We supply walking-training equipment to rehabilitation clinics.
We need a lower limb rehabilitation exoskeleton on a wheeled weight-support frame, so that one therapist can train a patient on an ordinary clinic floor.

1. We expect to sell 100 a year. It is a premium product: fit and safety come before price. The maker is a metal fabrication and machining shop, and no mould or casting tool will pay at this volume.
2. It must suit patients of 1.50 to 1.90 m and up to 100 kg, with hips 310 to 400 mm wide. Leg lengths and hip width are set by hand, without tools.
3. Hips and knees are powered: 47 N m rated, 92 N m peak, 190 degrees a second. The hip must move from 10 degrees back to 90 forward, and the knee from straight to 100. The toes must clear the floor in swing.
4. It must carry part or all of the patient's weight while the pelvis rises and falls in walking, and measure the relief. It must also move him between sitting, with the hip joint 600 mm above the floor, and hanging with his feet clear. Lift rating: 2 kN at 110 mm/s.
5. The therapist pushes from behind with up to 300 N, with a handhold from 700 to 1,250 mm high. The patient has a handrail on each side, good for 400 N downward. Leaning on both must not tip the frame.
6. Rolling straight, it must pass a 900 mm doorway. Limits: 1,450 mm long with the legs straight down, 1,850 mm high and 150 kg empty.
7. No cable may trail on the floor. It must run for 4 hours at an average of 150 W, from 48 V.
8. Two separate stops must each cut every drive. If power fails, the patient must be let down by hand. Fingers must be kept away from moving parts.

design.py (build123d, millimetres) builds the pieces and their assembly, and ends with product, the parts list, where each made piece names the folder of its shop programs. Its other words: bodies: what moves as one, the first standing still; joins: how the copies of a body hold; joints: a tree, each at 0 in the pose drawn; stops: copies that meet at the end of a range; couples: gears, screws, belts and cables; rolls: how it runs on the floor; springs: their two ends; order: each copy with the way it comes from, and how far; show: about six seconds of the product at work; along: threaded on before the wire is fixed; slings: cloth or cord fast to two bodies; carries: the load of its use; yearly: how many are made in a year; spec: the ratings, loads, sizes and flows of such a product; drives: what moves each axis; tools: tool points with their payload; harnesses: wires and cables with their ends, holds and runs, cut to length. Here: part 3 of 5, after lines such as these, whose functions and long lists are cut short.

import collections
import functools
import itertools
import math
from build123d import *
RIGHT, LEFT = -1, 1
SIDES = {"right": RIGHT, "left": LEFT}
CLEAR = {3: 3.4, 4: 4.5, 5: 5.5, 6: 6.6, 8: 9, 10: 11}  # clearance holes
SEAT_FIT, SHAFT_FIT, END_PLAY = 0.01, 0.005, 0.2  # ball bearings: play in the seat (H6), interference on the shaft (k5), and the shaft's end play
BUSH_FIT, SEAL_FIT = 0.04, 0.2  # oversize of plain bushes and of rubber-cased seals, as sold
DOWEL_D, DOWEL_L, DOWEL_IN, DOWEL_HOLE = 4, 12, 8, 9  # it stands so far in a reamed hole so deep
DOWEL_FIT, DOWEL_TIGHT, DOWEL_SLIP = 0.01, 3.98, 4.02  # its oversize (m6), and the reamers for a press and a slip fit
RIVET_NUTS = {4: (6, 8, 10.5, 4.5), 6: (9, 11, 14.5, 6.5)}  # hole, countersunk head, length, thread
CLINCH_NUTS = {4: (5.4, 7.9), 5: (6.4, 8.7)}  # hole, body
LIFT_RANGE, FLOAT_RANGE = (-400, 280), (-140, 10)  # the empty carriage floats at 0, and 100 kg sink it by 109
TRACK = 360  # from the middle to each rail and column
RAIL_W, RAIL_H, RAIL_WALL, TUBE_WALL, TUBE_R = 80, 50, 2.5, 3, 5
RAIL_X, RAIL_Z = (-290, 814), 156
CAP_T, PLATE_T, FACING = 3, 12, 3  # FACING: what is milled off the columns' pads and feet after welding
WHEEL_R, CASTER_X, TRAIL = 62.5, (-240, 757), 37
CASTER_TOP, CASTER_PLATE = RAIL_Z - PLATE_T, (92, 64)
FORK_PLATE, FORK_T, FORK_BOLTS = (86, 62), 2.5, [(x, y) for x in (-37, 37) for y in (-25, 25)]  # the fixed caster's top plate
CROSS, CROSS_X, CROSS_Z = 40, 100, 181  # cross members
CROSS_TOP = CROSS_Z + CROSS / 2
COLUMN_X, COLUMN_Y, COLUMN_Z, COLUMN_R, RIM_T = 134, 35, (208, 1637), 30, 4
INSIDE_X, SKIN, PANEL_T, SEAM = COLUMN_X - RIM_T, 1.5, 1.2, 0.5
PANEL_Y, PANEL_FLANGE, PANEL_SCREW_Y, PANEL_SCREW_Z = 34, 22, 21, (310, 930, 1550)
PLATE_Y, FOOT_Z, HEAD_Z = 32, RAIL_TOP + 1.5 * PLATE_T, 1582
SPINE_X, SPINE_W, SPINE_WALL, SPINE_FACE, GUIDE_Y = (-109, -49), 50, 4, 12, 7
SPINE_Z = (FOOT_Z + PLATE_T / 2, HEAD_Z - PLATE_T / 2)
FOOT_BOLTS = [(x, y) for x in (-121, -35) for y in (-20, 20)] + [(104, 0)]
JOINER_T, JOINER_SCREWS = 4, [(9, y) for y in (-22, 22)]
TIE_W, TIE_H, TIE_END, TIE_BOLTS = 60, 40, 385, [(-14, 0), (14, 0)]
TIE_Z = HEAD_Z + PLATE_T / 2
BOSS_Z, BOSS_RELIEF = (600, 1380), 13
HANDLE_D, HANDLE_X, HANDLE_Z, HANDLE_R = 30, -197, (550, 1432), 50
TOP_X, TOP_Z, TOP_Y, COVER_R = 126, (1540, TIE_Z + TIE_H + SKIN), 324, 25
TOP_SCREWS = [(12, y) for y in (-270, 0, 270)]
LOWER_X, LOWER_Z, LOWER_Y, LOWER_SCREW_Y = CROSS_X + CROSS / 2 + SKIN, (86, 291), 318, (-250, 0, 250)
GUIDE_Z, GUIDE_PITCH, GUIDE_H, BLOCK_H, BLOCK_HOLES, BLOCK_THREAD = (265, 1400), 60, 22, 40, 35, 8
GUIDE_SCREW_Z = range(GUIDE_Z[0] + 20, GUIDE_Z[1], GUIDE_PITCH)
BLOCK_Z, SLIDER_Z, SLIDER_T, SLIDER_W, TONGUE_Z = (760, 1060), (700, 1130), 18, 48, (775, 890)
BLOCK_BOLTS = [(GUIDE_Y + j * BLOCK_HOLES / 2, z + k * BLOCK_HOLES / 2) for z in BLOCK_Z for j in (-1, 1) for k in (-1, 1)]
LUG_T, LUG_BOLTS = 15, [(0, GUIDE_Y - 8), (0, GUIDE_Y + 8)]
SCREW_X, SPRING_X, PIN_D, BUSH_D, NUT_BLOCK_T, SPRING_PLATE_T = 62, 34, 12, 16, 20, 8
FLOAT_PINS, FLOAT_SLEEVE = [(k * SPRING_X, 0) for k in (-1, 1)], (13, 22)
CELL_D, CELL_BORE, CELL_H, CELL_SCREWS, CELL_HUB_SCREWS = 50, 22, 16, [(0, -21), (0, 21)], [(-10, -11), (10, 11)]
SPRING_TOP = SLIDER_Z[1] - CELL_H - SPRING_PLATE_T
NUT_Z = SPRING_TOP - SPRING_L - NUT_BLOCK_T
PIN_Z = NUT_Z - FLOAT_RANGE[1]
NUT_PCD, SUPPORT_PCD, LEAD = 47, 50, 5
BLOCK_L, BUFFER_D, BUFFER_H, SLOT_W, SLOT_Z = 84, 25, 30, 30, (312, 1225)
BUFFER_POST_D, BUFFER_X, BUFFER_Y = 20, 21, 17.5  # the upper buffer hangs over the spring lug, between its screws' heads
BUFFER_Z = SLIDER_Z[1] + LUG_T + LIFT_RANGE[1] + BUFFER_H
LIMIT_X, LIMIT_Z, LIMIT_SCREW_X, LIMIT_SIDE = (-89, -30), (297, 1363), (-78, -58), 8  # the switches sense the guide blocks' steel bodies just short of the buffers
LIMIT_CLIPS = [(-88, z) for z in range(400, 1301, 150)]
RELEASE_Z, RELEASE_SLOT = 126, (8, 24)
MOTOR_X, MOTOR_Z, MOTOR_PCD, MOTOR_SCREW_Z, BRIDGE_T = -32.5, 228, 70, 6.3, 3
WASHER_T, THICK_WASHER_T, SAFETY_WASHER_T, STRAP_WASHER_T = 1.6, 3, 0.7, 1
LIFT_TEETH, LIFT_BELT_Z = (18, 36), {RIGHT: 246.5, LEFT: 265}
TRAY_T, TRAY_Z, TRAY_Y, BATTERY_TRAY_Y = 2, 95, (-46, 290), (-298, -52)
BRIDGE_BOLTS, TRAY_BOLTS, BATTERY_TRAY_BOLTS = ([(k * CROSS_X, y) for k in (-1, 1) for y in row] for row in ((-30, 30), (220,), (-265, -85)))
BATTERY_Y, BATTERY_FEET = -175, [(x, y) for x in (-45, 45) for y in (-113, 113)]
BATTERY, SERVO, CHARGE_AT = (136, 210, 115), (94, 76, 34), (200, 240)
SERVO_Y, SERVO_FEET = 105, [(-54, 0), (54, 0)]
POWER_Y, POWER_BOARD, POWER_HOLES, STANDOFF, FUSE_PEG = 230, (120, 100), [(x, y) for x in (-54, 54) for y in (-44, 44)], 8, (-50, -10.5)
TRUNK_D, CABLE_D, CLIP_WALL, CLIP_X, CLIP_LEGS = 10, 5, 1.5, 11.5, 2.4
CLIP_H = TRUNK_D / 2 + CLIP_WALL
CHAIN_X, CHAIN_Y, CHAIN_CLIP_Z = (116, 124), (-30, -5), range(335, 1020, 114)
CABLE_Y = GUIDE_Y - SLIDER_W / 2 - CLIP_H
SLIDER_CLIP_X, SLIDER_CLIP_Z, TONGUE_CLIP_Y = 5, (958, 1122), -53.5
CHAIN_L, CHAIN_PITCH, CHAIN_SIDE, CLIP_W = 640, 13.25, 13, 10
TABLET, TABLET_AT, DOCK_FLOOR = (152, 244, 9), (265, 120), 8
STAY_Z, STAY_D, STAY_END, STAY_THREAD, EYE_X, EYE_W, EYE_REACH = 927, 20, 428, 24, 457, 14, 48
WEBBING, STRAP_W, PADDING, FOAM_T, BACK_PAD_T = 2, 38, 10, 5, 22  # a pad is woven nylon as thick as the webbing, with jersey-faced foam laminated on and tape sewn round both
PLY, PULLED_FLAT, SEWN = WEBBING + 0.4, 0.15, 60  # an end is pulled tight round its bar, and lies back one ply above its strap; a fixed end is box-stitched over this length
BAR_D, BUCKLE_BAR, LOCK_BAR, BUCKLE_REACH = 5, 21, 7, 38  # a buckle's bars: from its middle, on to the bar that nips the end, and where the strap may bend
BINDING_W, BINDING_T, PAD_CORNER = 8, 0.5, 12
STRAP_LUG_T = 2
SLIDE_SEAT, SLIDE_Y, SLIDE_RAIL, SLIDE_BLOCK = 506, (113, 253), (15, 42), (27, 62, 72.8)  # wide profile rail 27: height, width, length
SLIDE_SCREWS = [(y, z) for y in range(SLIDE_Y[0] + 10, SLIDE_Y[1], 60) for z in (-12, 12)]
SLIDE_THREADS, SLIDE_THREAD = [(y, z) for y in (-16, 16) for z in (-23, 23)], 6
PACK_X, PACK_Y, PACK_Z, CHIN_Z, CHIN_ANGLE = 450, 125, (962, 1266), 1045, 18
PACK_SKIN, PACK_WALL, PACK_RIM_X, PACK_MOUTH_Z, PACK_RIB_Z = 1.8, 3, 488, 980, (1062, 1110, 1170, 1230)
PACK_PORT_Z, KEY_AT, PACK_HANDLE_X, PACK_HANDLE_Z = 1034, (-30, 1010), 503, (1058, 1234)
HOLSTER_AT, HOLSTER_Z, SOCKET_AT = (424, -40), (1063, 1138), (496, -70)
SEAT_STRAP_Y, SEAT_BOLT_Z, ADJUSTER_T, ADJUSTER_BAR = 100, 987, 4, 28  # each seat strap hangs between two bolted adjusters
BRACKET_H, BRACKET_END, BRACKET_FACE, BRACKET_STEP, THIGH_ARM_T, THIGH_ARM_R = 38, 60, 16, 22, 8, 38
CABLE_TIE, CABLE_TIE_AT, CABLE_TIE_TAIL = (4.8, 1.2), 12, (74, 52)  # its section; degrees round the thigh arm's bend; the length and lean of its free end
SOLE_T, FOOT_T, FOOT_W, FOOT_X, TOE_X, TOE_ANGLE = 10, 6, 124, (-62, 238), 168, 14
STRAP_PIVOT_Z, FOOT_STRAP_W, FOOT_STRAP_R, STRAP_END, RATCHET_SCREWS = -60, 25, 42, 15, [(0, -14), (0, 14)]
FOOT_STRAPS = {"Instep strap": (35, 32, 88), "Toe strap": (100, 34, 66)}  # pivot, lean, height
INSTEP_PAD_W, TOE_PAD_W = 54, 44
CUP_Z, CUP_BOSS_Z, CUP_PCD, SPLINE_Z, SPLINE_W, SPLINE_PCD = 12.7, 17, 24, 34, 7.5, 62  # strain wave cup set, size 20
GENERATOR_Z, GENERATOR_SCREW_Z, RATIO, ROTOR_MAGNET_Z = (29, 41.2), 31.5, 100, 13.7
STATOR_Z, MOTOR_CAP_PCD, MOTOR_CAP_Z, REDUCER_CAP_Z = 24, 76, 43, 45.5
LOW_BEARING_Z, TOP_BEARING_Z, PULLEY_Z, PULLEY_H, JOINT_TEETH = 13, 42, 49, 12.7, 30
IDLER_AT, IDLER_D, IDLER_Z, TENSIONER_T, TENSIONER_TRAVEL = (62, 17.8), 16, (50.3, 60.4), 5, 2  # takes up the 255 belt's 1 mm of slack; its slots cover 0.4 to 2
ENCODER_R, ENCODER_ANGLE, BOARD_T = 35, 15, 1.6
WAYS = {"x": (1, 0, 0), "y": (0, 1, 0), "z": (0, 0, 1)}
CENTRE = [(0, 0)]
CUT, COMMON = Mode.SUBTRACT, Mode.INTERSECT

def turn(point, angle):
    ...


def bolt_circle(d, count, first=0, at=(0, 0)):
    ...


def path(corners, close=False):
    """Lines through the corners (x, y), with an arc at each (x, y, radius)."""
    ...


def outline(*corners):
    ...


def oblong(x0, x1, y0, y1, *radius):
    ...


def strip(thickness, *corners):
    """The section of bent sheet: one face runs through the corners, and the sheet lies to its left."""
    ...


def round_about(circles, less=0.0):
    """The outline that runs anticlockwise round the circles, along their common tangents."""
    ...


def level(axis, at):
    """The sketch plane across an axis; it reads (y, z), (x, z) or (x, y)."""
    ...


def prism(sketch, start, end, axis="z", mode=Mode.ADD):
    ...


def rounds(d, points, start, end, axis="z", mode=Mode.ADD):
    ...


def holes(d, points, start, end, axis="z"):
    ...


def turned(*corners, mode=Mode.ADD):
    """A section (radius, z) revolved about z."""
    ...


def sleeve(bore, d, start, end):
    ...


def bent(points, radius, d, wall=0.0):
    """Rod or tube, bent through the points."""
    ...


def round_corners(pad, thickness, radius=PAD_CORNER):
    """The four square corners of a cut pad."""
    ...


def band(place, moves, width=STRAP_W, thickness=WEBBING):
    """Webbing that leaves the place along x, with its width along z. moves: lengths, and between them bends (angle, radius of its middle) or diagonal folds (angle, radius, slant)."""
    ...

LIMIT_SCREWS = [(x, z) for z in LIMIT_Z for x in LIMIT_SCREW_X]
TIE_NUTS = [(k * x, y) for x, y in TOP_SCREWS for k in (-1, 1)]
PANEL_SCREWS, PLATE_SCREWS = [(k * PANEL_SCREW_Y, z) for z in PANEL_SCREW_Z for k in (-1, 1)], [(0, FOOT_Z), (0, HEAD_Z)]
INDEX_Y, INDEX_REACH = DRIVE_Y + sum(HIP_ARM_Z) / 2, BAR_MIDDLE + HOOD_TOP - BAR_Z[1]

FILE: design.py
def half_strap(piece):
    """One of two halves, from its screw in the foot plate's ear: one carries the ratchet buckle, the other its toothed tongue."""
    height, half, y = FOOT_STRAPS[piece][2], FOOT_STRAP_W / 2, FOOT_W / 2
    with BuildPart() as strap:
        prism(strip(WEBBING, (-y, -STRAP_END), (-y, height, FOOT_STRAP_R), (-2, height)), -half, half, "x")
        prism(oblong(-half, half, -STRAP_END, 2 * FOOT_W, 9), -FOOT_W, FOOT_W, "y", COMMON)
        holes(CLEAR[5], CENTRE, -FOOT_W, FOOT_W, "y")
        holes(CLEAR[4], RATCHET_SCREWS[:1], height, height + WEBBING)
    return strap.part


def ratchet_pad(width, wrap):
    """Neoprene, which doesn't fray, under a ratchet strap."""
    with BuildPart() as pad:
        for k in (-1, 1):
            add(band(Pos(0, 0, -FOAM_T / 2) * Rot(0, 0, 90 * k) * Rot(90, 0, 0), [FOOT_W / 2 - FOOT_STRAP_R, (-wrap, FOOT_STRAP_R - FOAM_T / 2), 16], width, FOAM_T))
        round_corners(pad.part, FOAM_T, 15)
    return pad.part


def make_instep_pad():
    return ratchet_pad(INSTEP_PAD_W, 84)


def make_toe_pad():
    return ratchet_pad(TOE_PAD_W, 70)


def make_instep_strap():
    return half_strap("Instep strap")


def make_toe_strap():
    return half_strap("Toe strap")


def make_strap_lug():  # clamps a strap's end over its whole width
    with BuildPart() as lug:
        prism(outline((-12, -13, 8), (12, -13, 8), (12, 14, 11), (-12, 14, 11)), -STRAP_LUG_T / 2, STRAP_LUG_T / 2, "y")
        holes(CLEAR[5], CENTRE, -STRAP_LUG_T, STRAP_LUG_T, "y")
    return lug.part


# ---------------------------------------------------------------- Standard parts

HEADS = {3: (5.5, 5.7, 2.5), 4: (7, 7.6, 3), 5: (8.5, 9.5, 4), 6: (10, 10.5, 5), 8: (13, 14, 6), 10: (16, 17.5, 8)}  # cap head, button head, key
BEARINGS = {685: (5, 6.9, 7.4, 11, 5), 688: (8, 10.6, 11.1, 16, 5), 6001: (12, 17.1, 17.7, 28, 8)}  # the rings' diameters, and the width
SCREW_STANDARDS = {"Cap": "ISO4762", "Button": "ISO7380", "Countersunk": "ISO10642", "Set": "ISO4026"}


def make_screw(kind, d, length):
    r, (cap, button, key) = d / 2, HEADS[d]
    head = {"Cap": [(r, 0), (cap / 2, 0), (cap / 2, d), (0, d)],
            "Button": [(r, 0), (button / 2, 0), (button / 2, 0.1 * d), (0.36 * button, 0.4 * d), (0.22 * button, 0.55 * d), (0, 0.55 * d)],
            "Countersunk": [(r, -0.62 * d), (1.12 * d, 0), (0, 0)],
            "Set": [(r, 0), (0, 0)]}[kind]
    with BuildPart() as screw:
        turned((0, -length), (r, -length), *head)
        with BuildSketch(level("z", head[-1][1])):
            RegularPolygon(key / 2 if kind == "Cap" else 0.27 * d, 6, major_radius=False)
        extrude(amount=-0.4 * d, mode=CUT)
    return screw.part


def make_ring(bore, d, start, end):
    """Washers, inserts, bushes, seals and bearing rings."""
    with BuildPart() as ring:
        sleeve(bore, d, start, end)
    return ring.part


def make_inner_ring(size):
    return make_ring(*BEARINGS[size][:2], 0, BEARINGS[size][4])


def make_outer_ring(size):
    return make_ring(*BEARINGS[size][2:4], 0, BEARINGS[size][4])


def make_turned(*corners):
    with BuildPart() as part:
        turned(*corners)
    return part.part


def hexagon(across):
    return outline(*bolt_circle(across / math.cos(math.pi / 6), 6))


def make_clinch_nut(d):
    r, (shank, body) = d / 2, (v / 2 for v in CLINCH_NUTS[d])
    return make_turned((r, -0.9), (shank, -0.9), (shank, 0), (body, 0), (body, 2), (r, 2))


def make_rivet_nut(d):
    (hole, head, length, threaded), neck = RIVET_NUTS[d], 0.6 * d
    return make_turned((neck, 0), (head / 2, 0), (hole / 2, (hole - head) / 2), (hole / 2, -length), (d / 2, -length), (d / 2, threaded - length), (neck, threaded - length))


def make_dowel_pin():
    r, tip, lead = (DOWEL_D + DOWEL_FIT) / 2, DOWEL_L - DOWEL_IN, 0.4
    return make_turned((0, -DOWEL_IN), (r - lead, -DOWEL_IN), (r, lead - DOWEL_IN), (r, tip - lead), (r - lead, tip), (0, tip))


def make_hexagon_standoff():
    with BuildPart() as standoff:
        prism(hexagon(5.5), 0, STANDOFF)
        rounds(3, CENTRE, -5, 0)
        holes(3, CENTRE, 2, STANDOFF)
    return standoff.part


def make_panel_nut(d, across, height=3):
    with BuildPart() as nut:
        prism(hexagon(across), 0, height)
        holes(d, CENTRE, 0, height)
    return nut.part


def make_cable_clip(d):
    height = d / 2 + CLIP_WALL
    with BuildPart() as clip:
        prism(oblong(0, CLIP_X + 4.5, -CLIP_W / 2, CLIP_W / 2), 0, CLIP_LEGS)
        rounds(2 * height, [(0, height)], -CLIP_W / 2, CLIP_W / 2, "y")
        holes(d, [(0, height)], -CLIP_W, CLIP_W, "y")
        holes(4.4, [(CLIP_X, 0)], 0, CLIP_LEGS)
    return clip.part


def make_cable_tie():  # round the thigh arm, and the knee's cable under it
    (width, t), (length, lean), y, z = CABLE_TIE, CABLE_TIE_TAIL, THIGH_ARM_T / 2, BRACKET_H / 2
    head = -z - CABLE_D - t
    with BuildPart() as tie:
        corners = [(y, -z, 0), (y, z, 0), (-y, z, 0), (-y, -z, 0), (0, -z - CABLE_D / 2, CABLE_D / 2)]
        prism(round_about(corners, -t) - round_about(corners, -0.02), -width / 2, width / 2, "x")
        prism(oblong(-4, 4, head - 5.5, head + 0.5, 1), -4, 4, "y")
        prism(Pos(0, head - 3) * Rot(0, 0, lean) * outline((-width / 2, 0), (-width / 2, 10 - length), (0, -length, 0.5), (width / 2, 10 - length), (width / 2, 0)), 4 - t, 4, "y")
    return tie.part


def make_grommet():
    half = PACK_WALL / 2
    return make_turned((2.75, -half - 2), (7, -half - 2), (7, -half), (5, -half), (5, half), (7, half), (7, half + 2), (2.75, half + 2))


# ---------------------------------------------------------------- Bought units: casters

def make_front_caster_fork():
    (length, width), crown = FORK_PLATE, CASTER_TOP - FORK_T
    with BuildPart() as fork:
        prism(outline((-17, WHEEL_R - 17, 10), (17, WHEEL_R - 17, 10), (28, 90, 60), (31, crown), (-31, crown), (-28, 90, 60)), -23, 23, "y")
        prism(oblong(-19.5, 19.5, 0, CASTER_TOP - 6, 5), -40, 40, "x", CUT)
        prism(oblong(-length / 2, length / 2, -width / 2, width / 2, 6), crown, CASTER_TOP)
        holes(CLEAR[6], FORK_BOLTS, crown, CASTER_TOP)
        rounds(12, [(0, WHEEL_R)], -20, 20, "y")
        for k in (-1, 1):
            prism(Pos(0, WHEEL_R) * hexagon(14), 23 * k, 29 * k, "y")
    return fork.part


TYRE_BEAD = [(47, -6), (50, -6), (50, 6), (47, 6)]


def make_front_caster_hub():
    return make_turned((6.05, -19.3), (14, -19.3), (16, -16), (47, -13), *TYRE_BEAD, (47, 13), (16, 16), (14, 19.3), (6.05, 19.3))


def make_front_caster_tyre():
    return make_turned((47, -16), (WHEEL_R, -16, 9), (WHEEL_R, 16, 9), (47, 16), *TYRE_BEAD[::-1])


def make_rear_caster_stem():
    return make_turned((0, 100), (9, 100), (9, 130), (25, 130, 3), (25, 140), (14, 140), (14, CASTER_TOP), (6, CASTER_TOP), (6, CASTER_TOP + 20), (0, CASTER_TOP + 20))


def make_rear_caster_body():
    with BuildPart() as body:
        rounds(48, CENTRE, 70, 129.9)
        rounds(2 * WHEEL_R + 3, [(-TRAIL, WHEEL_R)], -30, 30, "y", CUT)
        prism(round_about([(-TRAIL, WHEEL_R, 54), (10, 85, 14), (10, 115.8, 14), (-50, 119.8, 10)]), -14, 14, "y")
        holes(18.1, CENTRE, 99.9, 130)
        holes(12.1, [(-TRAIL, WHEEL_R)], -14, 14, "y")
    return body.part


def make_rear_caster_pedal():
    with BuildPart() as pedal:
        prism(outline((-113, 119, 2), (-88, 121), (-62, 129.8), (-48, 129.8), (-48, 139, 3), (-78, 137, 10), (-88, 131), (-110, 128, 2)), -20, 20, "y")
        for x in (-107, -101, -95):
            prism(oblong(x, x + 2.5, 127, 135), -20, 20, "y", CUT)
    return pedal.part


def make_rear_caster_hubs():
    half = [(6, 14.2), (14, 14.2), (14, 16), (50, 16), (50, 36, 2), (0, 38)]
    return make_turned(*[(r, -z, *f) for r, z, *f in half[::-1]], *half)


def make_rear_caster_tyre():
    return make_turned((50, -9), (WHEEL_R, -9, 5), (WHEEL_R, 9, 5), (50, 9))


# ---------------------------------------------------------------- Bought units: lift

def rail_section(play):
    """Profile rail, size 25; x is its height."""
    half = [(0, 11.5 + play), (10, 11.5 + play), (12.8, 8.3 + play), (15, 8.3 + play), (17.6, 11.5 + play), (GUIDE_H + play, 11.5 + play)]
    return outline(*half, *[(x, -y) for x, y in half[::-1]])


def make_guide_rail():
    with BuildPart() as rail:
        prism(rail_section(0), *GUIDE_Z)
        holes(7, [(0, z) for z in GUIDE_SCREW_Z], 0, GUIDE_H, "x")
        holes(11, [(0, z) for z in GUIDE_SCREW_Z], GUIDE_H - 9, GUIDE_H, "x")
    return rail.part


BLOCK_THREADS = [(j * BLOCK_HOLES / 2, k * BLOCK_HOLES / 2) for j in (-1, 1) for k in (-1, 1)]


def make_guide_block():
    with BuildPart() as block:
        prism(oblong(5.5, BLOCK_H, -24, 24), -29, 29)
        prism(oblong(5.5, BLOCK_H - 2, -23, 23), -BLOCK_L / 2, BLOCK_L / 2)
        prism(rail_section(0.05), -BLOCK_L / 2, BLOCK_L / 2, mode=CUT)
        holes(6, BLOCK_THREADS, BLOCK_H - BLOCK_THREAD, BLOCK_H, "x")
    return block.part


def make_rubber_buffer():
    return make_turned((0, -10), (3, -10), (3, 0), (BUFFER_D / 2, 0), (BUFFER_D / 2, BUFFER_H, 3), (0, BUFFER_H))


SCREW_THREAD_Z, SUPPORT_Z, FOOT_BEARING_Z = (300, TIE_Z - 17), (-17, 15), FOOT_Z - PLATE_T / 2 + 0.5
KEY_W, KEY_L, KEY_FLOOR, KEY_Z = 5, 32, 4.5, 262  # DIN 6885 A 5 x 5 x 32, which serves the pulley at either height


def make_pulley_key():
    with BuildPart() as key:
        prism(oblong(-KEY_W / 2, KEY_W / 2, KEY_Z - KEY_L / 2, KEY_Z + KEY_L / 2, KEY_W / 2), KEY_FLOOR, KEY_FLOOR + KEY_W, "y")
    return key.part


def make_ball_screw():
    (low, top), foot, r = SCREW_THREAD_Z, FOOT_BEARING_Z, (12 + SHAFT_FIT) / 2
    with BuildPart() as screw:
        turned((0, foot - 3), (5.5, foot - 3), (r, foot - 2.5), (r, foot + 8), (7.5, foot + 8), (7.5, low), (10, low), (10, top), (7.5, top), (7.5, top + 42), (0, top + 42))
        add(make_pulley_key(), mode=CUT)
    return screw.part


def make_ball_nut():
    with BuildPart() as nut:
        sleeve(20.1, 58, -10, 0)
        prism(oblong(-22, 22, -30, 30), -10, 0, mode=COMMON)
        sleeve(20.1, 36, 0, 41)
        holes(CLEAR[6], bolt_circle(NUT_PCD, 4, 45), -10, 0)
    return nut.part


def make_screw_support():
    with BuildPart() as support:
        prism(oblong(-26, 26, -26, 26, 8), 0, SUPPORT_Z[1])
        rounds(40, CENTRE, SUPPORT_Z[0], 0)
        holes(24, CENTRE, *SUPPORT_Z)
        holes(27.1, CENTRE, -10.05, 8.05)
        holes(CLEAR[5], bolt_circle(SUPPORT_PCD, 4, 45), 0, SUPPORT_Z[1])
    return support.part


def make_screw_support_bearings():
    low, top = SUPPORT_Z
    return make_turned((7.5, low), (11, low), (11, -10), (13.5, -10), (13.5, 8), (11, 8), (11, top + 1), (7.5, top + 1))


def toothed(teeth, pitch, low, face, flange):
    """One row of pulley teeth between two flanges."""
    r = pulley_radius(teeth, pitch)
    prism(outline(*[turn(p, k * 360 / teeth) for k in range(teeth) for p in (turn((r, 0), -110 / teeth), (r - 0.42 * pitch, 0), turn((r, 0), 110 / teeth))]), low + flange, low + flange + face)
    for z in (low, low + flange + face):
        rounds(2 * r + pitch, CENTRE, z, z + flange)


def pulley_radius(teeth, pitch):
    return teeth * pitch / math.tau - {3: 0.38, 5: 0.57}[pitch]


def make_belt(teeth, pitch, centres, width, idler=None):
    """A toothed belt, drawn by its back, which lies on the pulleys' tips."""
    back = 0.36 * pitch
    circles = [(0, 0, pulley_radius(teeth[0], pitch)), (centres, 0, pulley_radius(teeth[1], pitch)), *([(*idler, -IDLER_D / 2 - back - 0.02)] if idler else [])]
    with BuildPart() as belt:
        prism(round_about(circles, -back), -width / 2, width / 2)
        prism(round_about(circles, -0.02), -width / 2, width / 2, mode=CUT)
    return belt.part


def make_screw_pulley():
    with BuildPart() as pulley:
        toothed(LIFT_TEETH[1], 5, -10, 17, 1.5)
        rounds(35, CENTRE, 10, 20)
        holes(15, CENTRE, -10, 20)
        holes(6, [(0, 15)], 0, 20, "x")
        prism(oblong(-KEY_W / 2, KEY_W / 2, 0, KEY_FLOOR + KEY_W + 0.3), -10, 20, mode=CUT)
    return pulley.part


def make_motor_pulley():
    with BuildPart() as pulley:
        for z in LIFT_BELT_Z.values():
            toothed(LIFT_TEETH[0], 5, z - MOTOR_Z - 10, 17, 1.5)
        rounds(30, CENTRE, 4, 9)
        holes(14, CENTRE, 0, 50)
        holes(3, [(0, MOTOR_SCREW_Z)], 0, 20, "x")
        prism(oblong(-2.5, 2.5, 0, 9.3), 0, 50, mode=CUT)
    return pulley.part


RELEASE_X = -40


def make_lift_motor():
    with BuildPart() as motor:
        prism(oblong(-30, 30, -30, 30, 4), -130, 0)
        holes(11, bolt_circle(MOTOR_PCD, 4, 45), -130, -7)
        holes(CLEAR[5], bolt_circle(MOTOR_PCD, 4, 45), -7, 0)
        rounds(50, CENTRE, 0, 3)
        holes(14.1, CENTRE, -40.05, 3)
        holes(30.1, CENTRE, -40.05, -9.95)
        rounds(14, [(0, RELEASE_Z - MOTOR_Z)], RELEASE_X, -30, "x")  # the brake's release
        holes(6, [(0, RELEASE_Z - MOTOR_Z)], RELEASE_X, -30, "x")
    return motor.part


def make_lift_motor_shaft():
    with BuildPart() as shaft:
        turned((0, -40), (15, -40), (15, -10), (7, -10), (7, 35), (0, 35))
        prism(oblong(-2.5, 2.5, 0, 9), 10, 32)  # key
    return shaft.part


def make_brake_release_lever():
    return make_turned((0, -8), (3, -8), (3, 60), (10, 60, 6.5), (10, 80, 9), (0, 80))


def make_limit_switch():
    with BuildPart() as switch:
        prism(oblong(*LIMIT_X, -LIMIT_SIDE / 2, LIMIT_SIDE / 2), -LIMIT_SIDE, 0, "y")
        holes(3.2, [(x, 0) for x in LIMIT_SCREW_X], -LIMIT_SIDE, 0, "y")
    return switch.part


def make_chain_bracket():
    with BuildPart() as bracket:
        add(make_cable_clip(TRUNK_D))
        prism(oblong(CLIP_H - CHAIN_SIDE, CLIP_H, -CLIP_W / 2, CLIP_W / 2), 0, CHAIN_SIDE)
        holes(TRUNK_D, [(0, CLIP_H)], -CLIP_W, CLIP_W, "y")
    return bracket.part


def make_energy_chain():
    (fixed, moving), low, high = (CHAIN_X[0], CLIP_X - SLIDER_CLIP_X - CLIP_H), CHAIN_CLIP_Z[-1] + CLIP_W / 2, SLIDER_CLIP_Z[-1] + CLIP_W / 2
    r, side = (fixed - moving) / 2, CABLE_Y + CLIP_H - 0.2
    top = (low + high + CHAIN_L - CLIP_W - math.pi * (r - CLIP_H)) / 2 + r

    def back(less):
        return (fixed - less, low), (fixed - less, top - less, r - less), (moving + less, top - less, r - less), (moving + less, high)
    spine = Wire(path(back(CHAIN_SIDE / 2)))
    links = round(spine.length / CHAIN_PITCH)
    joints = [Pos(spine @ (k / links)) * Rot(0, 0, math.degrees(math.atan2((spine % (k / links)).Y, (spine % (k / links)).X))) for k in range(1, links)]
    with BuildPart() as chain:
        prism(strip(CHAIN_SIDE, *back(0)), side - CHAIN_SIDE, side, "y")
        prism(strip(CHAIN_SIDE - 1.8, *back(0.9)), side - CHAIN_SIDE + 0.8, side - 0.8, "y", CUT)
        prism(Sketch([joint * oblong(-4, 4, -CHAIN_SIDE, CHAIN_SIDE) for joint in joints]), side - CHAIN_SIDE + 0.8, side - 0.8, "y", CUT)
        prism(Sketch([joint * outline((0, 2), (1.5, 7), (-1.5, 7)) for joint in joints]), side - CHAIN_SIDE, side, "y", CUT)
    return chain.part


def make_battery():
    with BuildPart() as battery:
        prism(oblong(-BATTERY[0] / 2, BATTERY[0] / 2, -BATTERY[1] / 2, BATTERY[1] / 2, 6), 0, BATTERY[2])
        prism(oblong(-56, 56, -120, 120, 5), 0, 3)
        holes(5, BATTERY_FEET, 0, 3)
    return battery.part


def make_lift_servo_drive():
    with BuildPart() as drive:
        for x, height in ((SERVO[0] / 2, SERVO[2]), (SERVO_FEET[1][0] + 6, 3)):
            prism(oblong(-x, x, -SERVO[1] / 2, SERVO[1] / 2, 2), 0, height)
        holes(5, SERVO_FEET, 0, 3)
    return drive.part


# ---------------------------------------------------------------- Bought units: carriage and pack

def make_slot_brush():
    with BuildPart() as brush:
        prism(oblong(-7, 7, -1, 1), *SLOT_Z)
    return brush.part


def make_load_cell():
    with BuildPart() as cell:
        turned((CELL_BORE / 2, -CELL_H), (18, -CELL_H), (18, 1.5 - CELL_H), (CELL_D / 2, 1.5 - CELL_H), (CELL_D / 2, 0), (18, 0), (18, -0.5), (CELL_BORE / 2, -0.5))
        holes(4, CELL_SCREWS, -7, 0)
        holes(3, CELL_HUB_SCREWS, -CELL_H, 9 - CELL_H)
    return cell.part


def make_rod_end():  # ISO 12240-4, series K
    with BuildPart() as end:
        rounds(10, CENTRE, -EYE_REACH, -8, "x")
        turned((5, -EYE_W / 2), (6.5, -EYE_W / 2), (8, -5.25), (14, -5.25, 1.5), (14, 5.25, 1.5), (8, 5.25), (6.5, EYE_W / 2), (5, EYE_W / 2))
    return end.part


def make_tablet():
    with BuildPart() as tablet:
        prism(oblong(-TABLET[0] / 2, TABLET[0] / 2, -TABLET[1] / 2, TABLET[1] / 2, 8), 0, TABLET[2])
        fillet(tablet.edges().group_by(Axis.Z)[-1], 1.5)
    return tablet.part


def make_stop_button():
    return make_turned((0, -13), (11, -13), (11, 0), (14.75, 0), (14.75, 11, 1), (9, 11), (9, 20), (20, 20, 1.5), (20, 39, 9), (0, 39))


def make_stop_button_contacts():
    with BuildPart() as contacts:
        prism(oblong(-15, 15, -15, 15, 2), -19, -13)
        prism(oblong(-19, 19, -10, 10), -47, -19)
    return contacts.part


def make_key_switch():
    with BuildPart() as switch:
        turned((0, -16), (6, -16), (6, 0), (8, 0), (7, 3), (0, 3))
        prism(outline((-3, 3), (3, 3), (3, 6), (11, 6, 3), (11, 14, 3), (-20, 14, 3), (-20, 6, 3), (-3, 6)), -1, 1, "y")
    return switch.part


def make_switch_socket():
    return make_turned((0, -12), (4, -12), (4, 0), (6, 0), (6, 2), (0, 2))


def make_charging_socket():
    return make_turned((0, -12), (8, -12), (8, 0), (9.5, 0), (9.5, 1.5), (8, 1.5), (8, 6), (6.4, 6), (6.4, -4), (0, -4))


def make_hand_stop_switch():
    return make_turned((0, -88), (11, -88, 2), (11, 0), (14, 0), (14, 6, 2), (0, 6))


def make_hand_stop_button():
    return make_turned((0, -106), (9, -106, 6), (9, -88), (0, -88))


def make_coiled_lead():
    (x, y), (sx, sy), start, top = HOLSTER_AT, SOCKET_AT, HOLSTER_Z[1] + 6, PACK_Z[1] + 2
    way = [Vector(p) for p in ((392, sy, 1138), (402, sy, 992), (438, sy, 992), (440, sy, 1262))]
    spine = Wire([Plane.XZ.offset(-sy) * e for e in path([(way[0].X, way[0].Z), (way[1].X, way[1].Z, 17), (way[2].X, way[2].Z, 17), (way[3].X, way[3].Z)])])
    turns = round(spine.length / 5)
    with BuildPart() as lead:
        sweep(Plane(spine @ 0, z_dir=spine % 0) * Face(Wire.make_circle(5.5)), spine)
        add([Solid.make_cylinder(8, 2.6, Plane(spine @ (k / turns), z_dir=spine % (k / turns)).offset(-1.3)) for k in range(1, turns)])
        add(bent([(x, y, start), (x, y, start + 14), way[0] + Vector(0, 0, 12), way[0] - Vector(0, 0, 2)], 5, 4))
        add(bent([way[3] - Vector(0, 0, 2), (way[3].X, sy, top + 10), (sx, sy, top + 10), (sx, sy, top)], 7, 4))
    return lead.part


def make_pack_handle():
    low, top = PACK_HANDLE_Z
    with BuildPart() as handle:
        add(bent([(0, 0, low), (0, 26, low), (0, 26, top), (0, 0, top)], 12, 10))
        holes(5, [(0, low), (0, top)], 0, 10, "y")
    return handle.part


def slide_section(play):
    """Wide profile rail, size 27; x is its height."""
    height, side = SLIDE_RAIL[0] + play, SLIDE_RAIL[1] / 2 + play
    half = [(0, side), (7, side), (9, side - 2), (10.5, side - 2), (12.5, side), (height, side)]
    return outline(*half, *[(x, -z) for x, z in half[::-1]])


SLIDE_SCREW_SEAT = SLIDE_RAIL[0] - 5.3


def make_hip_slide_rail():
    with BuildPart() as rail:
        prism(slide_section(0), *SLIDE_Y, "y")
        holes(CLEAR[4], SLIDE_SCREWS, 0, SLIDE_SCREW_SEAT, "x")
        holes(7.5, SLIDE_SCREWS, SLIDE_SCREW_SEAT, SLIDE_RAIL[0], "x")
    return rail.part


def make_hip_slide_block():
    height, width, length = SLIDE_BLOCK
    with BuildPart() as block:
        prism(oblong(4, height, -width / 2, width / 2), -26, 26, "y")
        prism(oblong(4, height - 1, 0.5 - width / 2, width / 2 - 0.5), -length / 2, length / 2, "y")
        prism(slide_section(0.02), -length / 2, length / 2, "y", CUT)
        holes(6, SLIDE_THREADS, height - SLIDE_THREAD, height, "x")
    return block.part


def make_index_plunger_body():
    with BuildPart() as body:
        prism(hexagon(12), 0, 5)
        rounds(10, CENTRE, 0.5 - INDEX_REACH, 0)
        holes(5.06, CENTRE, -INDEX_REACH, 5)
        holes(7.1, CENTRE, -6, 1)
    return body.part


def make_index_plunger_pin():
    tip = -INDEX_REACH - 4.5
    return make_turned((0, tip), (2.1, tip), (2.5, tip + 0.4), (2.5, -6), (3.5, -6), (3.5, -4), (2.5, -4), (2.5, 5.2), (7, 5.2), (7, 15), (11, 16), (11, 21, 2), (0, 21))


def ladder_lock(way, bar):
    """One end of a buckle: two rails, the bar that the webbing goes round, and the lock bar that nips its end. The webbing comes in along y, on x = 0."""
    half, x = STRAP_W / 2 + 0.5, WEBBING + BAR_D / 2
    for k in (-1, 1):
        prism(oblong(BINDING_T, 10.5, way * (bar - 9), way * (bar + LOCK_BAR + 4), 2), k * half, k * (half + 3.5))
    rounds(BAR_D, [(x, way * bar), (x + PLY, way * (bar + LOCK_BAR))], -half, half)


def make_buckle():
    half, end = STRAP_W / 2 + 4, BUCKLE_BAR - 6
    with BuildPart() as buckle:
        prism(oblong(-end, end, -half, half), BINDING_T, 12, "x")
        chamfer(buckle.edges().group_by(Axis.X)[-1], 2)
        holes(20, [(0, -half - 5), (0, half + 5)], 0, 12, "x")
        for k in (-1, 1):
            ladder_lock(k, BUCKLE_BAR)
    return buckle.part


def make_strap_adjuster():
    half, end = STRAP_W / 2 + 4, ADJUSTER_BAR - 6
    with BuildPart() as adjuster:
        prism(outline((-11, -9, 9), (14, -half, 5), (end, -half), (end, half), (14, half, 5), (-11, 9, 9)), 0, ADJUSTER_T, "x")
        holes(CLEAR[6], CENTRE, 0, ADJUSTER_T, "x")
        ladder_lock(1, ADJUSTER_BAR)
    return adjuster.part


def ratchet_buckle(tip):
    with BuildPart() as buckle:
        prism(oblong(-15, 15, -22, 22, 4), 0, 12)
        holes(4, RATCHET_SCREWS, 0, 7)
        prism(outline((-9, 12), (9, 12), (9, tip, 9), (-9, tip, 9)), -1.5, 1.5, "y")  # the free end of its toothed tongue
    return buckle.part


def make_instep_ratchet():
    return ratchet_buckle(24)


def make_toe_ratchet():
    return ratchet_buckle(56)


# ---------------------------------------------------------------- Bought units: legs

def make_clamping_lever():
    with BuildPart() as lever:
        turned((0, -20), (3, -20), (3, 0), (5, 0), (5, 4), (7, 4), (6.5, 22, 1), (0, 22))
        prism(outline((0, 13), (60, 20, 2), (60, 27, 2), (0, 21)), -5.5, 5.5, "y")
        holes(6, CENTRE, 21, 30)
    return lever.part


def make_output_bearing_outer_ring():
    return make_turned((26.25, 0), (32.5, 0), (32.5, 10), (26.25, 10), (26.25, 7.5), (28.75, 5), (26.25, 2.5))


def make_output_bearing_inner_ring():
    return make_turned((20, 0), (25.75, 0), (25.75, 2.05), (28.7, 5), (25.75, 7.95), (25.75, 10), (20, 10))


def make_circular_spline():
    with BuildPart() as spline:
        sleeve(50.9, 70, SPLINE_Z, SPLINE_Z + SPLINE_W)
        holes(3.5, bolt_circle(SPLINE_PCD, 12), SPLINE_Z, SPLINE_Z + SPLINE_W)
    return spline.part


def make_flexspline():
    top = SPLINE_Z + SPLINE_W
    with BuildPart() as cup:
        turned((8, CUP_Z), (16, CUP_Z), (16, 13), (25.2, 13, 2.6), (25.2, top), (24.3, top), (24.3, 13.7, 2), (16.3, 13.7), (16.3, CUP_BOSS_Z), (8, CUP_BOSS_Z))
        holes(CLEAR[5], bolt_circle(CUP_PCD, 8), CUP_Z, CUP_BOSS_Z)
    return cup.part


def make_wave_generator():
    low, top = GENERATOR_Z
    with BuildPart() as generator:
        turned((4.5, low), (10.5, low), (10.5, 34), (24.2, 34), (24.2, top), (22.2, top), (22.2, top - 2), (19.4, top - 2), (19.4, top), (4.5, top))
        holes(3, [(0, GENERATOR_SCREW_Z)], 0, 11, "x")
    return generator.part


def make_motor_stator():
    with BuildPart() as stator:
        sleeve(51, 70, 0, 10)
    return stator.part


def make_motor_windings():
    with BuildPart() as windings:
        turned((26.8, 0), (33, 0), (33, 3.5), (31.5, 5), (28.3, 5), (26.8, 3.5))
        with PolarLocations(30, 18, 10):
            with Locations((0, 0, 3.5)):
                Box(10, 1, 4, mode=CUT)
    return windings.part

def make_joint_pulley():
    with BuildPart() as pulley:
        toothed(JOINT_TEETH, 3, 0, PULLEY_H - 2.4, 1.2)
        holes(8, CENTRE, 0, PULLEY_H)
        holes(4, [(0, PULLEY_H / 2)], 0, 16, "x")
    return pulley.part


def make_input_pulley():  # without flanges, so that the slack belt slides on
    with BuildPart() as pulley:
        add(make_joint_pulley())
        prism(oblong(-20, 20, -20, 20), 1.2, PULLEY_H - 1.2, mode=COMMON)
    return pulley.part


def make_idler_hub():
    low, top = IDLER_Z
    return make_turned((2.05, MOTOR_CAP_Z + TENSIONER_T), (4, MOTOR_CAP_Z + TENSIONER_T), (4, low + 3), (5, low + 3), (5, top - 3), (4, top - 3), (4, top), (2.05, top))


def make_idler_roller():
    low, top = IDLER_Z
    return make_turned((4.4, low), (IDLER_D / 2, low), (IDLER_D / 2, top), (4.4, top), (4.4, top - 2.95), (5.03, top - 2.95), (5.03, low + 2.95), (4.4, low + 2.95))


def make_ankle_pin():
    with BuildPart() as pin:
        turned((0, -33), (4, -33), (4, -20), (4.98, -20), (4.98, 0), (8, 0), (8, 7), (0, 7))
        prism(hexagon(5), 3, 7, mode=CUT)
    return pin.part


def make_ankle_bush():
    r = (12 + BUSH_FIT) / 2
    return make_turned((5.02, -6), (r, -6), (r, 0), (9, 0), (9, 0.9), (5.02, 0.9))


# ---------------------------------------------------------------- Putting it together

PLACES, BODIES, SCREWS, HOLDS, ELECTRICS = collections.defaultdict(list), collections.defaultdict(list), {}, {}, {}
ORDER, JOINS, JOINTS, STOPS, COUPLES, SPRINGS, DRIVES, WHEELS, TOOLS, SLINGS = ([] for _ in range(10))
HERE, OVER, ABOUT = Location(), Rot(180, 0, 0), Rot(0, 0, 180)
X, Y, Z = (Vector(way) for way in WAYS.values())


def numbers(vector):
    return [round(v, 5) for v in vector]


def facing(point, way):
    """A place at the point, with its z along the way."""
    return Location(Plane(point, z_dir=way))


def spots(points, at, way=Z):
    """Places at the points of a sketch that lies across the way."""
    axis = "xyz"[[abs(v) for v in way].index(1)]
    return [facing(level(axis, at).from_local_coords(p), way) for p in points]


class Bench:
    """A frame to place pieces in, the body that they belong to, and the steps in which they are fitted."""

    def __init__(self, frame=HERE, body="frame", steps=ORDER, name=""):
        self.frame, self.body, self.steps, self.name = frame, body, steps, name

    def at(self, frame=HERE, body=None):
        return Bench(self.frame * frame, body or self.body, self.steps, self.name)

    def aside(self, name, body=None):
        return Bench(self.frame, body or self.body, [], name)

    def point(self, *point):
        return numbers((self.frame * Pos(*point)).position)

    def way(self, way):
        return numbers((self.frame * Pos(way)).position - self.frame.position)

    def place(self, piece, place=HERE, body=None):
        PLACES[piece].append(self.frame * place)
        BODIES[body or self.body].append(f"{piece}-{len(PLACES[piece])}")
        return BODIES[body or self.body][-1]

    def step(self, copies, *moves):
        """moves: from its place outward, or the word for a piece that has no way in."""
        if not moves or moves[0] is None:
            how = {}
        elif isinstance(moves[0], str):
            how = {"in_place": moves[0]}
        elif len(moves) == 1:
            how = {"from": self.way(moves[0].normalized()), "travel": round(moves[0].length)}
        else:
            how = {"path": [self.way(move) for move in moves]}
        self.steps.append({"put": copies, **how})
        return copies

    def put(self, piece, places=HERE, move=None, body=None, **joins):
        several = isinstance(places, list)
        copies = self.step([self.place(piece, place, body) for place in (places if several else [places])], move)
        for kind, others in joins.items():
            join(kind, copies, others)
        return copies if several else copies[0]

    def fit(self, group, *moves):
        self.steps.append({"group": group.name, "steps": group.steps})
        self.step(["@" + group.name], *moves)

    def screws(self, kind, d, length, points, at, way=Z, body=None, sunk=0):
        piece = f"{kind} screw M{d}x{length}"
        SCREWS[piece] = (kind, d, length)
        return self.put(piece, spots(points, at, way), way * (length + sunk + 4), body)

    def rivet_nuts(self, d, tube, points, at, way=Z):
        self.put(f"Rivet nut M{d}", spots(points, at, way), way * 20, crimp=tube)

    def bearing(self, size, place, move, shaft, seat):
        """Pressed on its shaft by the inner ring; the outer ring later slides into a bore of the body `seat`."""
        rings = self.step([self.place(f"Bearing {size} outer ring", place, seat), self.place(f"Bearing {size} inner ring", place)], move)
        join("press", rings[1], shaft)

    def joint(self, name, kind, on, moves, way, at=(0, 0, 0), **more):
        JOINTS.append({"name": name, "type": kind, "on": on, "moves": moves, "at": self.point(*at), "axis": self.way(way), **more})


def join(kind, copies, others):
    JOINS.extend([a, b, kind] for a in ([copies] if isinstance(copies, str) else copies) for b in ([others] if isinstance(others, str) else others))


def stop(joint, at, *between):
    STOPS.append({"joint": joint, "at": at, "between": list(between)})


SHOP = Bench()
RAISED = {"lift": 150}  # the feet hang clear of the floor


def assemble_base():
    rails = [SHOP.put("Base rail", Pos(0, -TRACK, RAIL_Z))]
    members = SHOP.put("Cross member", [end * Pos(CROSS_X, 0, CROSS_Z) for end in (HERE, ABOUT)], Y * 30, weld=rails)
    rails.append(SHOP.put("Base rail", Pos(0, TRACK, RAIL_Z), Y * 30, weld=members))
    for (side, s), rail in zip(SIDES.items(), rails):
        bench = SHOP.at(Pos(0, s * TRACK))
        bench.put("Rail cap", Pos(RAIL_X[0] - CAP_T, 0, RAIL_Z), X * -20, weld=rail)
        bench.put("Rail cap", Pos(RAIL_X[1], 0, RAIL_Z), X * 20, weld=rail)
        bench.put("Caster plate", [Pos(x, 0, CASTER_TOP) * (HERE if s == RIGHT else ABOUT) for x in CASTER_X], Z * -20, weld=rail)
        bench.put("Column pad", Pos(0, 0, FOOT_Z - PLATE_T), Z * 20, weld=rail)
    for k, end, member in zip((1, -1), (HERE, ABOUT), members):
        SHOP.rivet_nuts(6, member, [(x, y) for x, y in BRIDGE_BOLTS + TRAY_BOLTS if k * x > 0], CROSS_TOP)
        SHOP.rivet_nuts(6, member, [(x, y) for x, y in BATTERY_TRAY_BOLTS if k * x > 0], CROSS_TOP - CROSS, -Z)
        SHOP.at(end).rivet_nuts(4, member, [(y, CROSS_Z) for y in LOWER_SCREW_Y], LOWER_X - SKIN, X)


def assemble_casters(side, s):
    axle = Pos(0, 0, WHEEL_R) * Rot(90, 0, 0)
    rear, front = (SHOP.at(Pos(x, s * TRACK)) for x in CASTER_X)
    wheel = f"{side} front wheel"
    parts = front.step([front.place("Front caster fork"), front.place("Front caster hub", axle, wheel), front.place("Front caster tyre", axle, wheel)], Z * -30)
    front.screws("Button", 6, 14, FORK_BOLTS, CASTER_TOP - FORK_T, -Z)
    front.joint(wheel, "hinge", "frame", wheel, Y, (0, 0, WHEEL_R))
    WHEELS.append([wheel, parts[-1]])
    wheel, swivel, axle = f"{side} rear wheel", f"{side} swivel", Pos(-TRAIL, 0) * axle
    parts = rear.step([rear.place("Rear caster stem"), rear.place("Rear caster body", HERE, swivel), rear.place("Rear caster pedal", HERE, swivel),
                       rear.place("Rear caster hubs", axle, wheel), *[rear.place("Rear caster tyre", axle * Pos(0, 0, z), wheel) for z in (-25, 25)]], Z * -30)
    rear.joint(swivel, "hinge", "frame", swivel, Z, (0, 0, 115))
    rear.joint(wheel, "hinge", swivel, wheel, Y, (-TRAIL, 0, WHEEL_R))
    WHEELS.append([wheel, *parts[-2:]])
    rear.screws("Set", 6, 20, [(0, CASTER_TOP + PLATE_T / 2)], -s * 26, Y * -s, sunk=6)


def assemble_tray():
    bench, under = SHOP.aside("tray"), TRAY_Z - TRAY_T
    battery, servo, board = ([(x, at + y) for x, y in feet] for at, feet in ((BATTERY_Y, BATTERY_FEET), (SERVO_Y, SERVO_FEET), (POWER_Y, POWER_HOLES)))
    tray = bench.put("Tray")
    bench.put("Clinch nut M4", spots(servo, under, -Z), Z * -10, press=tray)
    bench.put("Clinch standoff", spots(board, under), Z * -12, press=tray)
    SHOP.fit(bench, Z * 130)
    SHOP.screws("Button", 6, 16, TRAY_BOLTS, CROSS_TOP + TRAY_T)
    SHOP.put("Lift servo drive", Pos(0, SERVO_Y, TRAY_Z), Z * 130)
    SHOP.screws("Button", 4, 8, servo, TRAY_Z + 3)
    SHOP.put("Power board", Pos(0, POWER_Y, under + STANDOFF), Z * 130)
    SHOP.screws("Button", 3, 6, board, under + STANDOFF + BOARD_T)

    bench = SHOP.aside("battery")
    tray = bench.put("Battery tray")
    bench.put("Clinch nut M4", spots(battery, under, -Z), Z * -10, press=tray)
    bench.put("Battery", Pos(0, BATTERY_Y, TRAY_Z), Z * 80)
    bench.screws("Button", 4, 8, battery, TRAY_Z + 3)
    SHOP.fit(bench, Z * -60, X * -260)
    SHOP.screws("Button", 6, 16, BATTERY_TRAY_BOLTS, CROSS_TOP - CROSS - TRAY_T, -Z)

    bench = SHOP.aside("lift motor")
    bridge, motor = bench.put("Motor bridge"), bench.at(Pos(MOTOR_X, 0, MOTOR_Z))
    motor.put("Clinch nut M5", spots(bolt_circle(MOTOR_PCD, 4, 45), BRIDGE_T), Z * 10, press=bridge)
    by = motor.step([motor.place("Lift motor"), motor.place("Lift motor shaft", HERE, "lift rotor")], Z * -50)
    motor.screws("Cap", 5, 12, bolt_circle(MOTOR_PCD, 4, 45), -7, -Z)
    motor.put("Motor pulley", HERE, Z * 40, "lift rotor")
    motor.screws("Set", 3, 6, [(0, MOTOR_SCREW_Z)], 13, X, "lift rotor")
    motor.joint("lift rotor", "hinge", "frame", "lift rotor", Z)
    SHOP.fit(bench, Z * 150)
    SHOP.put("Thick washer", spots(BRIDGE_BOLTS, CROSS_TOP + TRAY_T + BRIDGE_T), Z * 10)
    SHOP.screws("Cap", 6, 25, BRIDGE_BOLTS, CROSS_TOP + TRAY_T + BRIDGE_T + THICK_WASHER_T)
    DRIVES.append({"joint": "lift", "by": by, "rated": 2000, "peak": 4000, "speed": 110, "brake": True})


def assemble_column(side, s):
    column, nut, screw = SHOP.at(Pos(0, s * TRACK)), f"{side} nut", f"{side} screw"
    bench = column.aside(f"{side} column")
    foot = bench.put("Column foot", Pos(0, 0, FOOT_Z))
    spine = bench.put("Spine", Pos(0, s * GUIDE_Y), Z * 20, weld=foot)
    guide = bench.put("Chain guide", HERE if s == LEFT else Pos(sum(CHAIN_X), 0) * ABOUT, Z * 20, weld=foot)
    crown = bench.put("Column head", Pos(0, 0, HEAD_Z) * (HERE if s == RIGHT else OVER), Z * 20, weld=[spine, guide])
    bench.put("Buffer post", Pos(BUFFER_X, s * BUFFER_Y, BUFFER_Z), Z * -20, weld=crown)
    bench.put("Spine boss", spots([(0, z) for z in BOSS_Z], SPINE_X[0], -X), X * -20, weld=spine)
    column.fit(bench, Z * 30)
    column.screws("Cap", 8, 20, FOOT_BOLTS, SPINE_Z[0])

    seat = column.at(Pos(SPINE_X[1], s * GUIDE_Y))
    seat.step([seat.place("Guide rail")], X * 10, Y * -s * 80)
    seat.screws("Cap", 6, 25, [(0, z) for z in GUIDE_SCREW_Z], GUIDE_H - 9, X)
    for z in BLOCK_Z:
        seat.put("Guide block", Pos(0, 0, z), Z * (GUIDE_Z[1] + 50 - z), "carriage")
    column.put("Rubber buffer", Pos(0, 0, SPINE_Z[0]), Z * 20)
    buffer = column.put("Rubber buffer", facing((BUFFER_X, s * BUFFER_Y, BUFFER_Z), -Z), Z * -20)
    column.put("Slider", HERE if s == LEFT else ABOUT, Y * -s * 80, "carriage")
    column.screws("Button", 6, 25, [(s * y, z) for y, z in BLOCK_BOLTS], SLIDER_T / 2, X, "carriage")
    if s == LEFT:
        for z in CHAIN_CLIP_Z:
            fit_clip(f"column {z}", column, (CHAIN_X[0], CABLE_Y + CLIP_X, z), -X, Y, "Chain bracket" if z == CHAIN_CLIP_Z[-1] else "Trunk clip")
        flank = GUIDE_Y - SPINE_W / 2
        column.put("Limit switch", [Pos(0, flank, z) for z in LIMIT_Z], Y * -20)
        column.screws("Button", 3, 12, LIMIT_SCREWS, flank - LIMIT_SIDE, -Y)
        for x, z in LIMIT_CLIPS:
            fit_clip(f"spine {z}", column, (x, flank, z), -Y, X, "Cable clip", sunk=20)
    for z, piece in zip(SLIDER_CLIP_Z, ("Trunk clip", "Chain bracket") if s == LEFT else ("Cable clip",)):
        fit_clip(f"{side} slider {z}", column.at(body="carriage"), (-s * SLIDER_CLIP_X, s * (CABLE_Y + CLIP_H), z), Y * -s, X * -s, piece)

    axis, top = column.at(Pos(SCREW_X, 0)), SLIDER_Z[1]
    floating, spring_z = axis.aside(f"{side} float", nut), NUT_Z + NUT_BLOCK_T
    block = floating.put("Nut block", Pos(0, 0, NUT_Z))
    floating.put("Float bush", spots(FLOAT_PINS, NUT_Z), Z * 30, press=block)
    floating.put("Float pin", spots(FLOAT_PINS, PIN_Z), Z * 40, "carriage")
    washers = floating.put("Large washer", spots(FLOAT_PINS, PIN_Z, -Z), Z * -10, "carriage")
    floating.screws("Cap", 6, 12, FLOAT_PINS, PIN_Z - WASHER_T, -Z, "carriage")
    sleeves = floating.put("Float sleeve", spots(FLOAT_PINS, spring_z), Z * 350)
    for spring, (x, y) in zip(floating.put("Float spring", spots(FLOAT_PINS, spring_z), Z * 350), FLOAT_PINS):
        SPRINGS.append({"copy": spring, "from": [nut, axis.point(x, y, spring_z)], "to": ["carriage", axis.point(x, y, SPRING_TOP)]})
    head = axis.aside(f"{side} spring lug", "carriage")
    lug = head.put("Spring lug", Pos(0, 0, top + LUG_T / 2) * (HERE if s == LEFT else OVER))
    head.put("Float spacer" if s == LEFT else "Load cell", Pos(0, 0, top), Z * -20)  # both columns' springs sink alike, so the cell reads half the load
    head.screws("Cap", 4, 20, CELL_SCREWS, top + LUG_T)
    plate = head.put("Spring plate", Pos(0, 0, SPRING_TOP), Z * -20)
    head.screws("Button", 3, 16, CELL_HUB_SCREWS, SPRING_TOP, -Z)
    floating.fit(head, Z * 30)
    floating.screws("Cap", 6, 25, FLOAT_PINS, top + LUG_T, Z, "carriage")

    bench = axis.aside(f"{side} ball screw", screw)
    ball_screw, ball_nut = bench.step([bench.place("Ball screw"), bench.place("Ball nut", Pos(0, 0, NUT_Z), nut)])
    bench.fit(floating, Z * 870)
    bench.screws("Cap", 6, 25, bolt_circle(NUT_PCD, 4, 45), NUT_Z - 10, -Z, nut)
    bench.put("Pulley key", HERE, Y * 10)
    pulley = bench.put("Screw pulley", Pos(0, 0, LIFT_BELT_Z[s]), Z * -80)
    bench.screws("Set", 6, 10, [(0, LIFT_BELT_Z[s] + 15)], 17.5, X)
    bench.bearing(6001, Pos(0, 0, FOOT_BEARING_Z), Z * -20, ball_screw, "frame")
    axis.fit(bench, Z * 15, Y * s * 100)
    column.screws("Cap", 8, 30, [(x, s * y) for x, y in LUG_BOLTS], SLIDER_Z[1] + LUG_T, Z, "carriage")
    axis.step([axis.place("Screw support", Pos(0, 0, TIE_Z)), axis.place("Screw support bearings", Pos(0, 0, TIE_Z), screw)], Z * 60)
    axis.screws("Cap", 5, 25, bolt_circle(SUPPORT_PCD, 4, 45), TIE_Z + SUPPORT_Z[1])
    axis.put("Lock nut", Pos(0, 0, TIE_Z + SUPPORT_Z[1] + 1), Z * 20, screw)
    # The belt is endless: it is looped round the screw's foot before that goes into its bearing, and is changed with the screw raised
    belt = SHOP.put("Lift belt", Pos(MOTOR_X, 0, LIFT_BELT_Z[s]) * Rot(0, 0, math.degrees(math.atan2(s * TRACK, SCREW_X - MOTOR_X))), "threaded")

    axis.joint(screw, "hinge", "frame", screw, Z, (0, 0, TIE_Z))
    if s == RIGHT:
        axis.joint("lift", "slide", "frame", nut, Z, (0, 0, NUT_Z), range=list(LIFT_RANGE))  # a limit switch and a rubber buffer guard each end
        stop("lift", LIFT_RANGE[1], lug, buffer)
        axis.joint("float", "slide", nut, "carriage", Z, (0, 0, NUT_Z), range=list(FLOAT_RANGE), after=RAISED)  # the carriage floats on both nuts alike
        stop("float", FLOAT_RANGE[1], washers[0], block)
        stop("float", FLOAT_RANGE[0], plate, sleeves[0])
        COUPLES.append({"follows": screw, "drive": "lift", "ratio": -360 / LEAD, "between": [ball_screw, ball_nut], "unit": True})
        COUPLES.append({"follows": "lift rotor", "drive": screw, "between": ["Motor pulley-1", pulley], "belt": belt})
    else:
        column.put("Energy chain", HERE, Y * -30)
        axis.joint(nut, "slide", "frame", nut, Z, (0, 0, NUT_Z), range=list(LIFT_RANGE))
        COUPLES.append({"follows": screw, "drive": "lift rotor", "between": [pulley, "Motor pulley-1"], "belt": belt})
        COUPLES.append({"follows": nut, "drive": screw, "ratio": -LEAD / 360, "between": [ball_nut, ball_screw], "unit": True})


def fit_clip(name, bench, point, up, leg, piece="Trunk clip", screw=8, sunk=0):
    """A P-clip whose screw goes into the face at the point; its leg runs from the cable to the screw."""
    clip = bench.at(Location(Plane(Vector(point) - leg * CLIP_X, x_dir=leg, z_dir=up)))
    HOLDS[name] = {"by": clip.put(piece, HERE, Z * 10), "at": clip.point(0, 0, CLIP_WALL + (CABLE_D if piece == "Cable clip" else TRUNK_D) / 2), "along": clip.way(Y)}
    clip.screws("Button", 4, screw, [(CLIP_X, 0)], CLIP_LEGS, sunk=sunk)


def fit_grommet(name, bench, place, move):
    HOLDS[name] = {"by": bench.put("Grommet", place, move), "at": bench.at(place).point(0, 0, 0), "along": bench.at(place).way(Z)}


def assemble_panel(side, s, piece):
    column, way = SHOP.at(Pos(0, s * TRACK)), -s if piece == "Inner panel" else s
    bench = column.at(HERE if way == LEFT else ABOUT).aside(f"{side} {piece.lower()}")
    panel = bench.put(piece)
    for k in (-1, 1):
        bench.put("Clinch nut M4", spots([(PANEL_SCREW_Y, z) for z in PANEL_SCREW_Z], k * (INSIDE_X - PANEL_T), X * -k), X * -k * 10, press=panel)
    if piece == "Inner panel":
        bench.put("Slot brush", [Pos(k * (SLOT_W / 2 + 5), PANEL_Y - PANEL_T - 1) for k in (-1, 1)], Y * -10, glue=panel)
    column.fit(bench, Y * way * 60, Z * 100)


def panel_screws(column, panel_way, rim_way):
    column.screws("Button", 4, 8, [(panel_way * PANEL_SCREW_Y, z) for z in PANEL_SCREW_Z], rim_way * COLUMN_X, X * rim_way)


def assemble_rear_rim(side, s):
    column = SHOP.at(Pos(0, s * TRACK))
    bench = column.aside(f"{side} push handle")
    tube = bench.put("Push handle")
    bench.put("Handle plug", spots([(0, z) for z in HANDLE_Z], -COLUMN_X, -X), X * 20, weld=tube)
    bench.put("Rear rim", ABOUT, X * 20)
    bench.screws("Cap", 8, 16, [(0, z) for z in HANDLE_Z], -INSIDE_X, X)
    bench.put("Rim joiner", Pos(0, 0, COLUMN_Z[1] - RIM_T), Z * -10)
    bench.at(ABOUT).screws("Button", 4, 8, JOINER_SCREWS, COLUMN_Z[1])
    column.fit(bench, X * -160)
    column.screws("Button", 4, 10, [(0, z) for z in BOSS_Z] + PLATE_SCREWS, -COLUMN_X, -X)
    panel_screws(column, -s, -1)


def close_column(side, s):
    """Once its cables are in."""
    column = SHOP.at(Pos(0, s * TRACK))
    assemble_panel(side, s, "Outer panel")
    panel_screws(column, s, -1)
    column.put("Front rim", HERE, X * 140)
    column.screws("Button", 4, 10, PLATE_SCREWS, COLUMN_X, X)
    column.screws("Button", 4, 8, PANEL_SCREWS, COLUMN_X, X)
    column.screws("Button", 4, 8, JOINER_SCREWS, COLUMN_Z[1])


def assemble_frame():
    assemble_base()
    for side, s in SIDES.items():
        assemble_casters(side, s)
    assemble_tray()
    for side, s in SIDES.items():
        assemble_column(side, s)
    for side, s in SIDES.items():
        assemble_panel(side, s, "Inner panel")
    SHOP.rivet_nuts(4, SHOP.put("Cross tie", Pos(0, 0, TIE_Z), Z * 50), TIE_NUTS, TIE_Z + TIE_H)
    SHOP.screws("Cap", 8, 16, [(x, s * TRACK) for x, _ in TIE_BOLTS for s in SIDES.values()], TIE_Z + TUBE_WALL)
    for side, s in SIDES.items():
        assemble_rear_rim(side, s)


def assemble_frame_covers():
    for name, end in (("front", HERE), ("rear", ABOUT)):
        half = SHOP.at(end)
        bench = half.aside(f"{name} lower cover")
        cover = bench.put(f"{name.title()} lower cover")
        for s in SIDES.values():
            bench.put("Lower end plate", Pos(0, s * (LOWER_Y - SKIN / 2)), Y * s * 10, weld=cover)
        if name == "rear":
            panel = Bench(facing((-LOWER_X, *CHARGE_AT), -X), steps=bench.steps)
            panel.put("Charging socket", HERE, Z * 25)
            panel.put("Charging socket nut", Pos(0, 0, -SKIN - 3), Z * -20)
        half.fit(bench, X * 140)
        half.screws("Button", 4, 12, [(y, CROSS_Z) for y in LOWER_SCREW_Y], LOWER_X, X)
        half.put("Top cover", HERE, X * 140)
        half.screws("Button", 4, 12, TOP_SCREWS, TOP_Z[1])
    # Emergency lowering without power: while this lever is held up the brake is open, and the drive's dynamic brake lets the patient down
    SHOP.put("Brake release lever", facing((MOTOR_X + RELEASE_X, 0, RELEASE_Z), -X), X * -70)


CARRIAGE = SHOP.at(body="carriage")
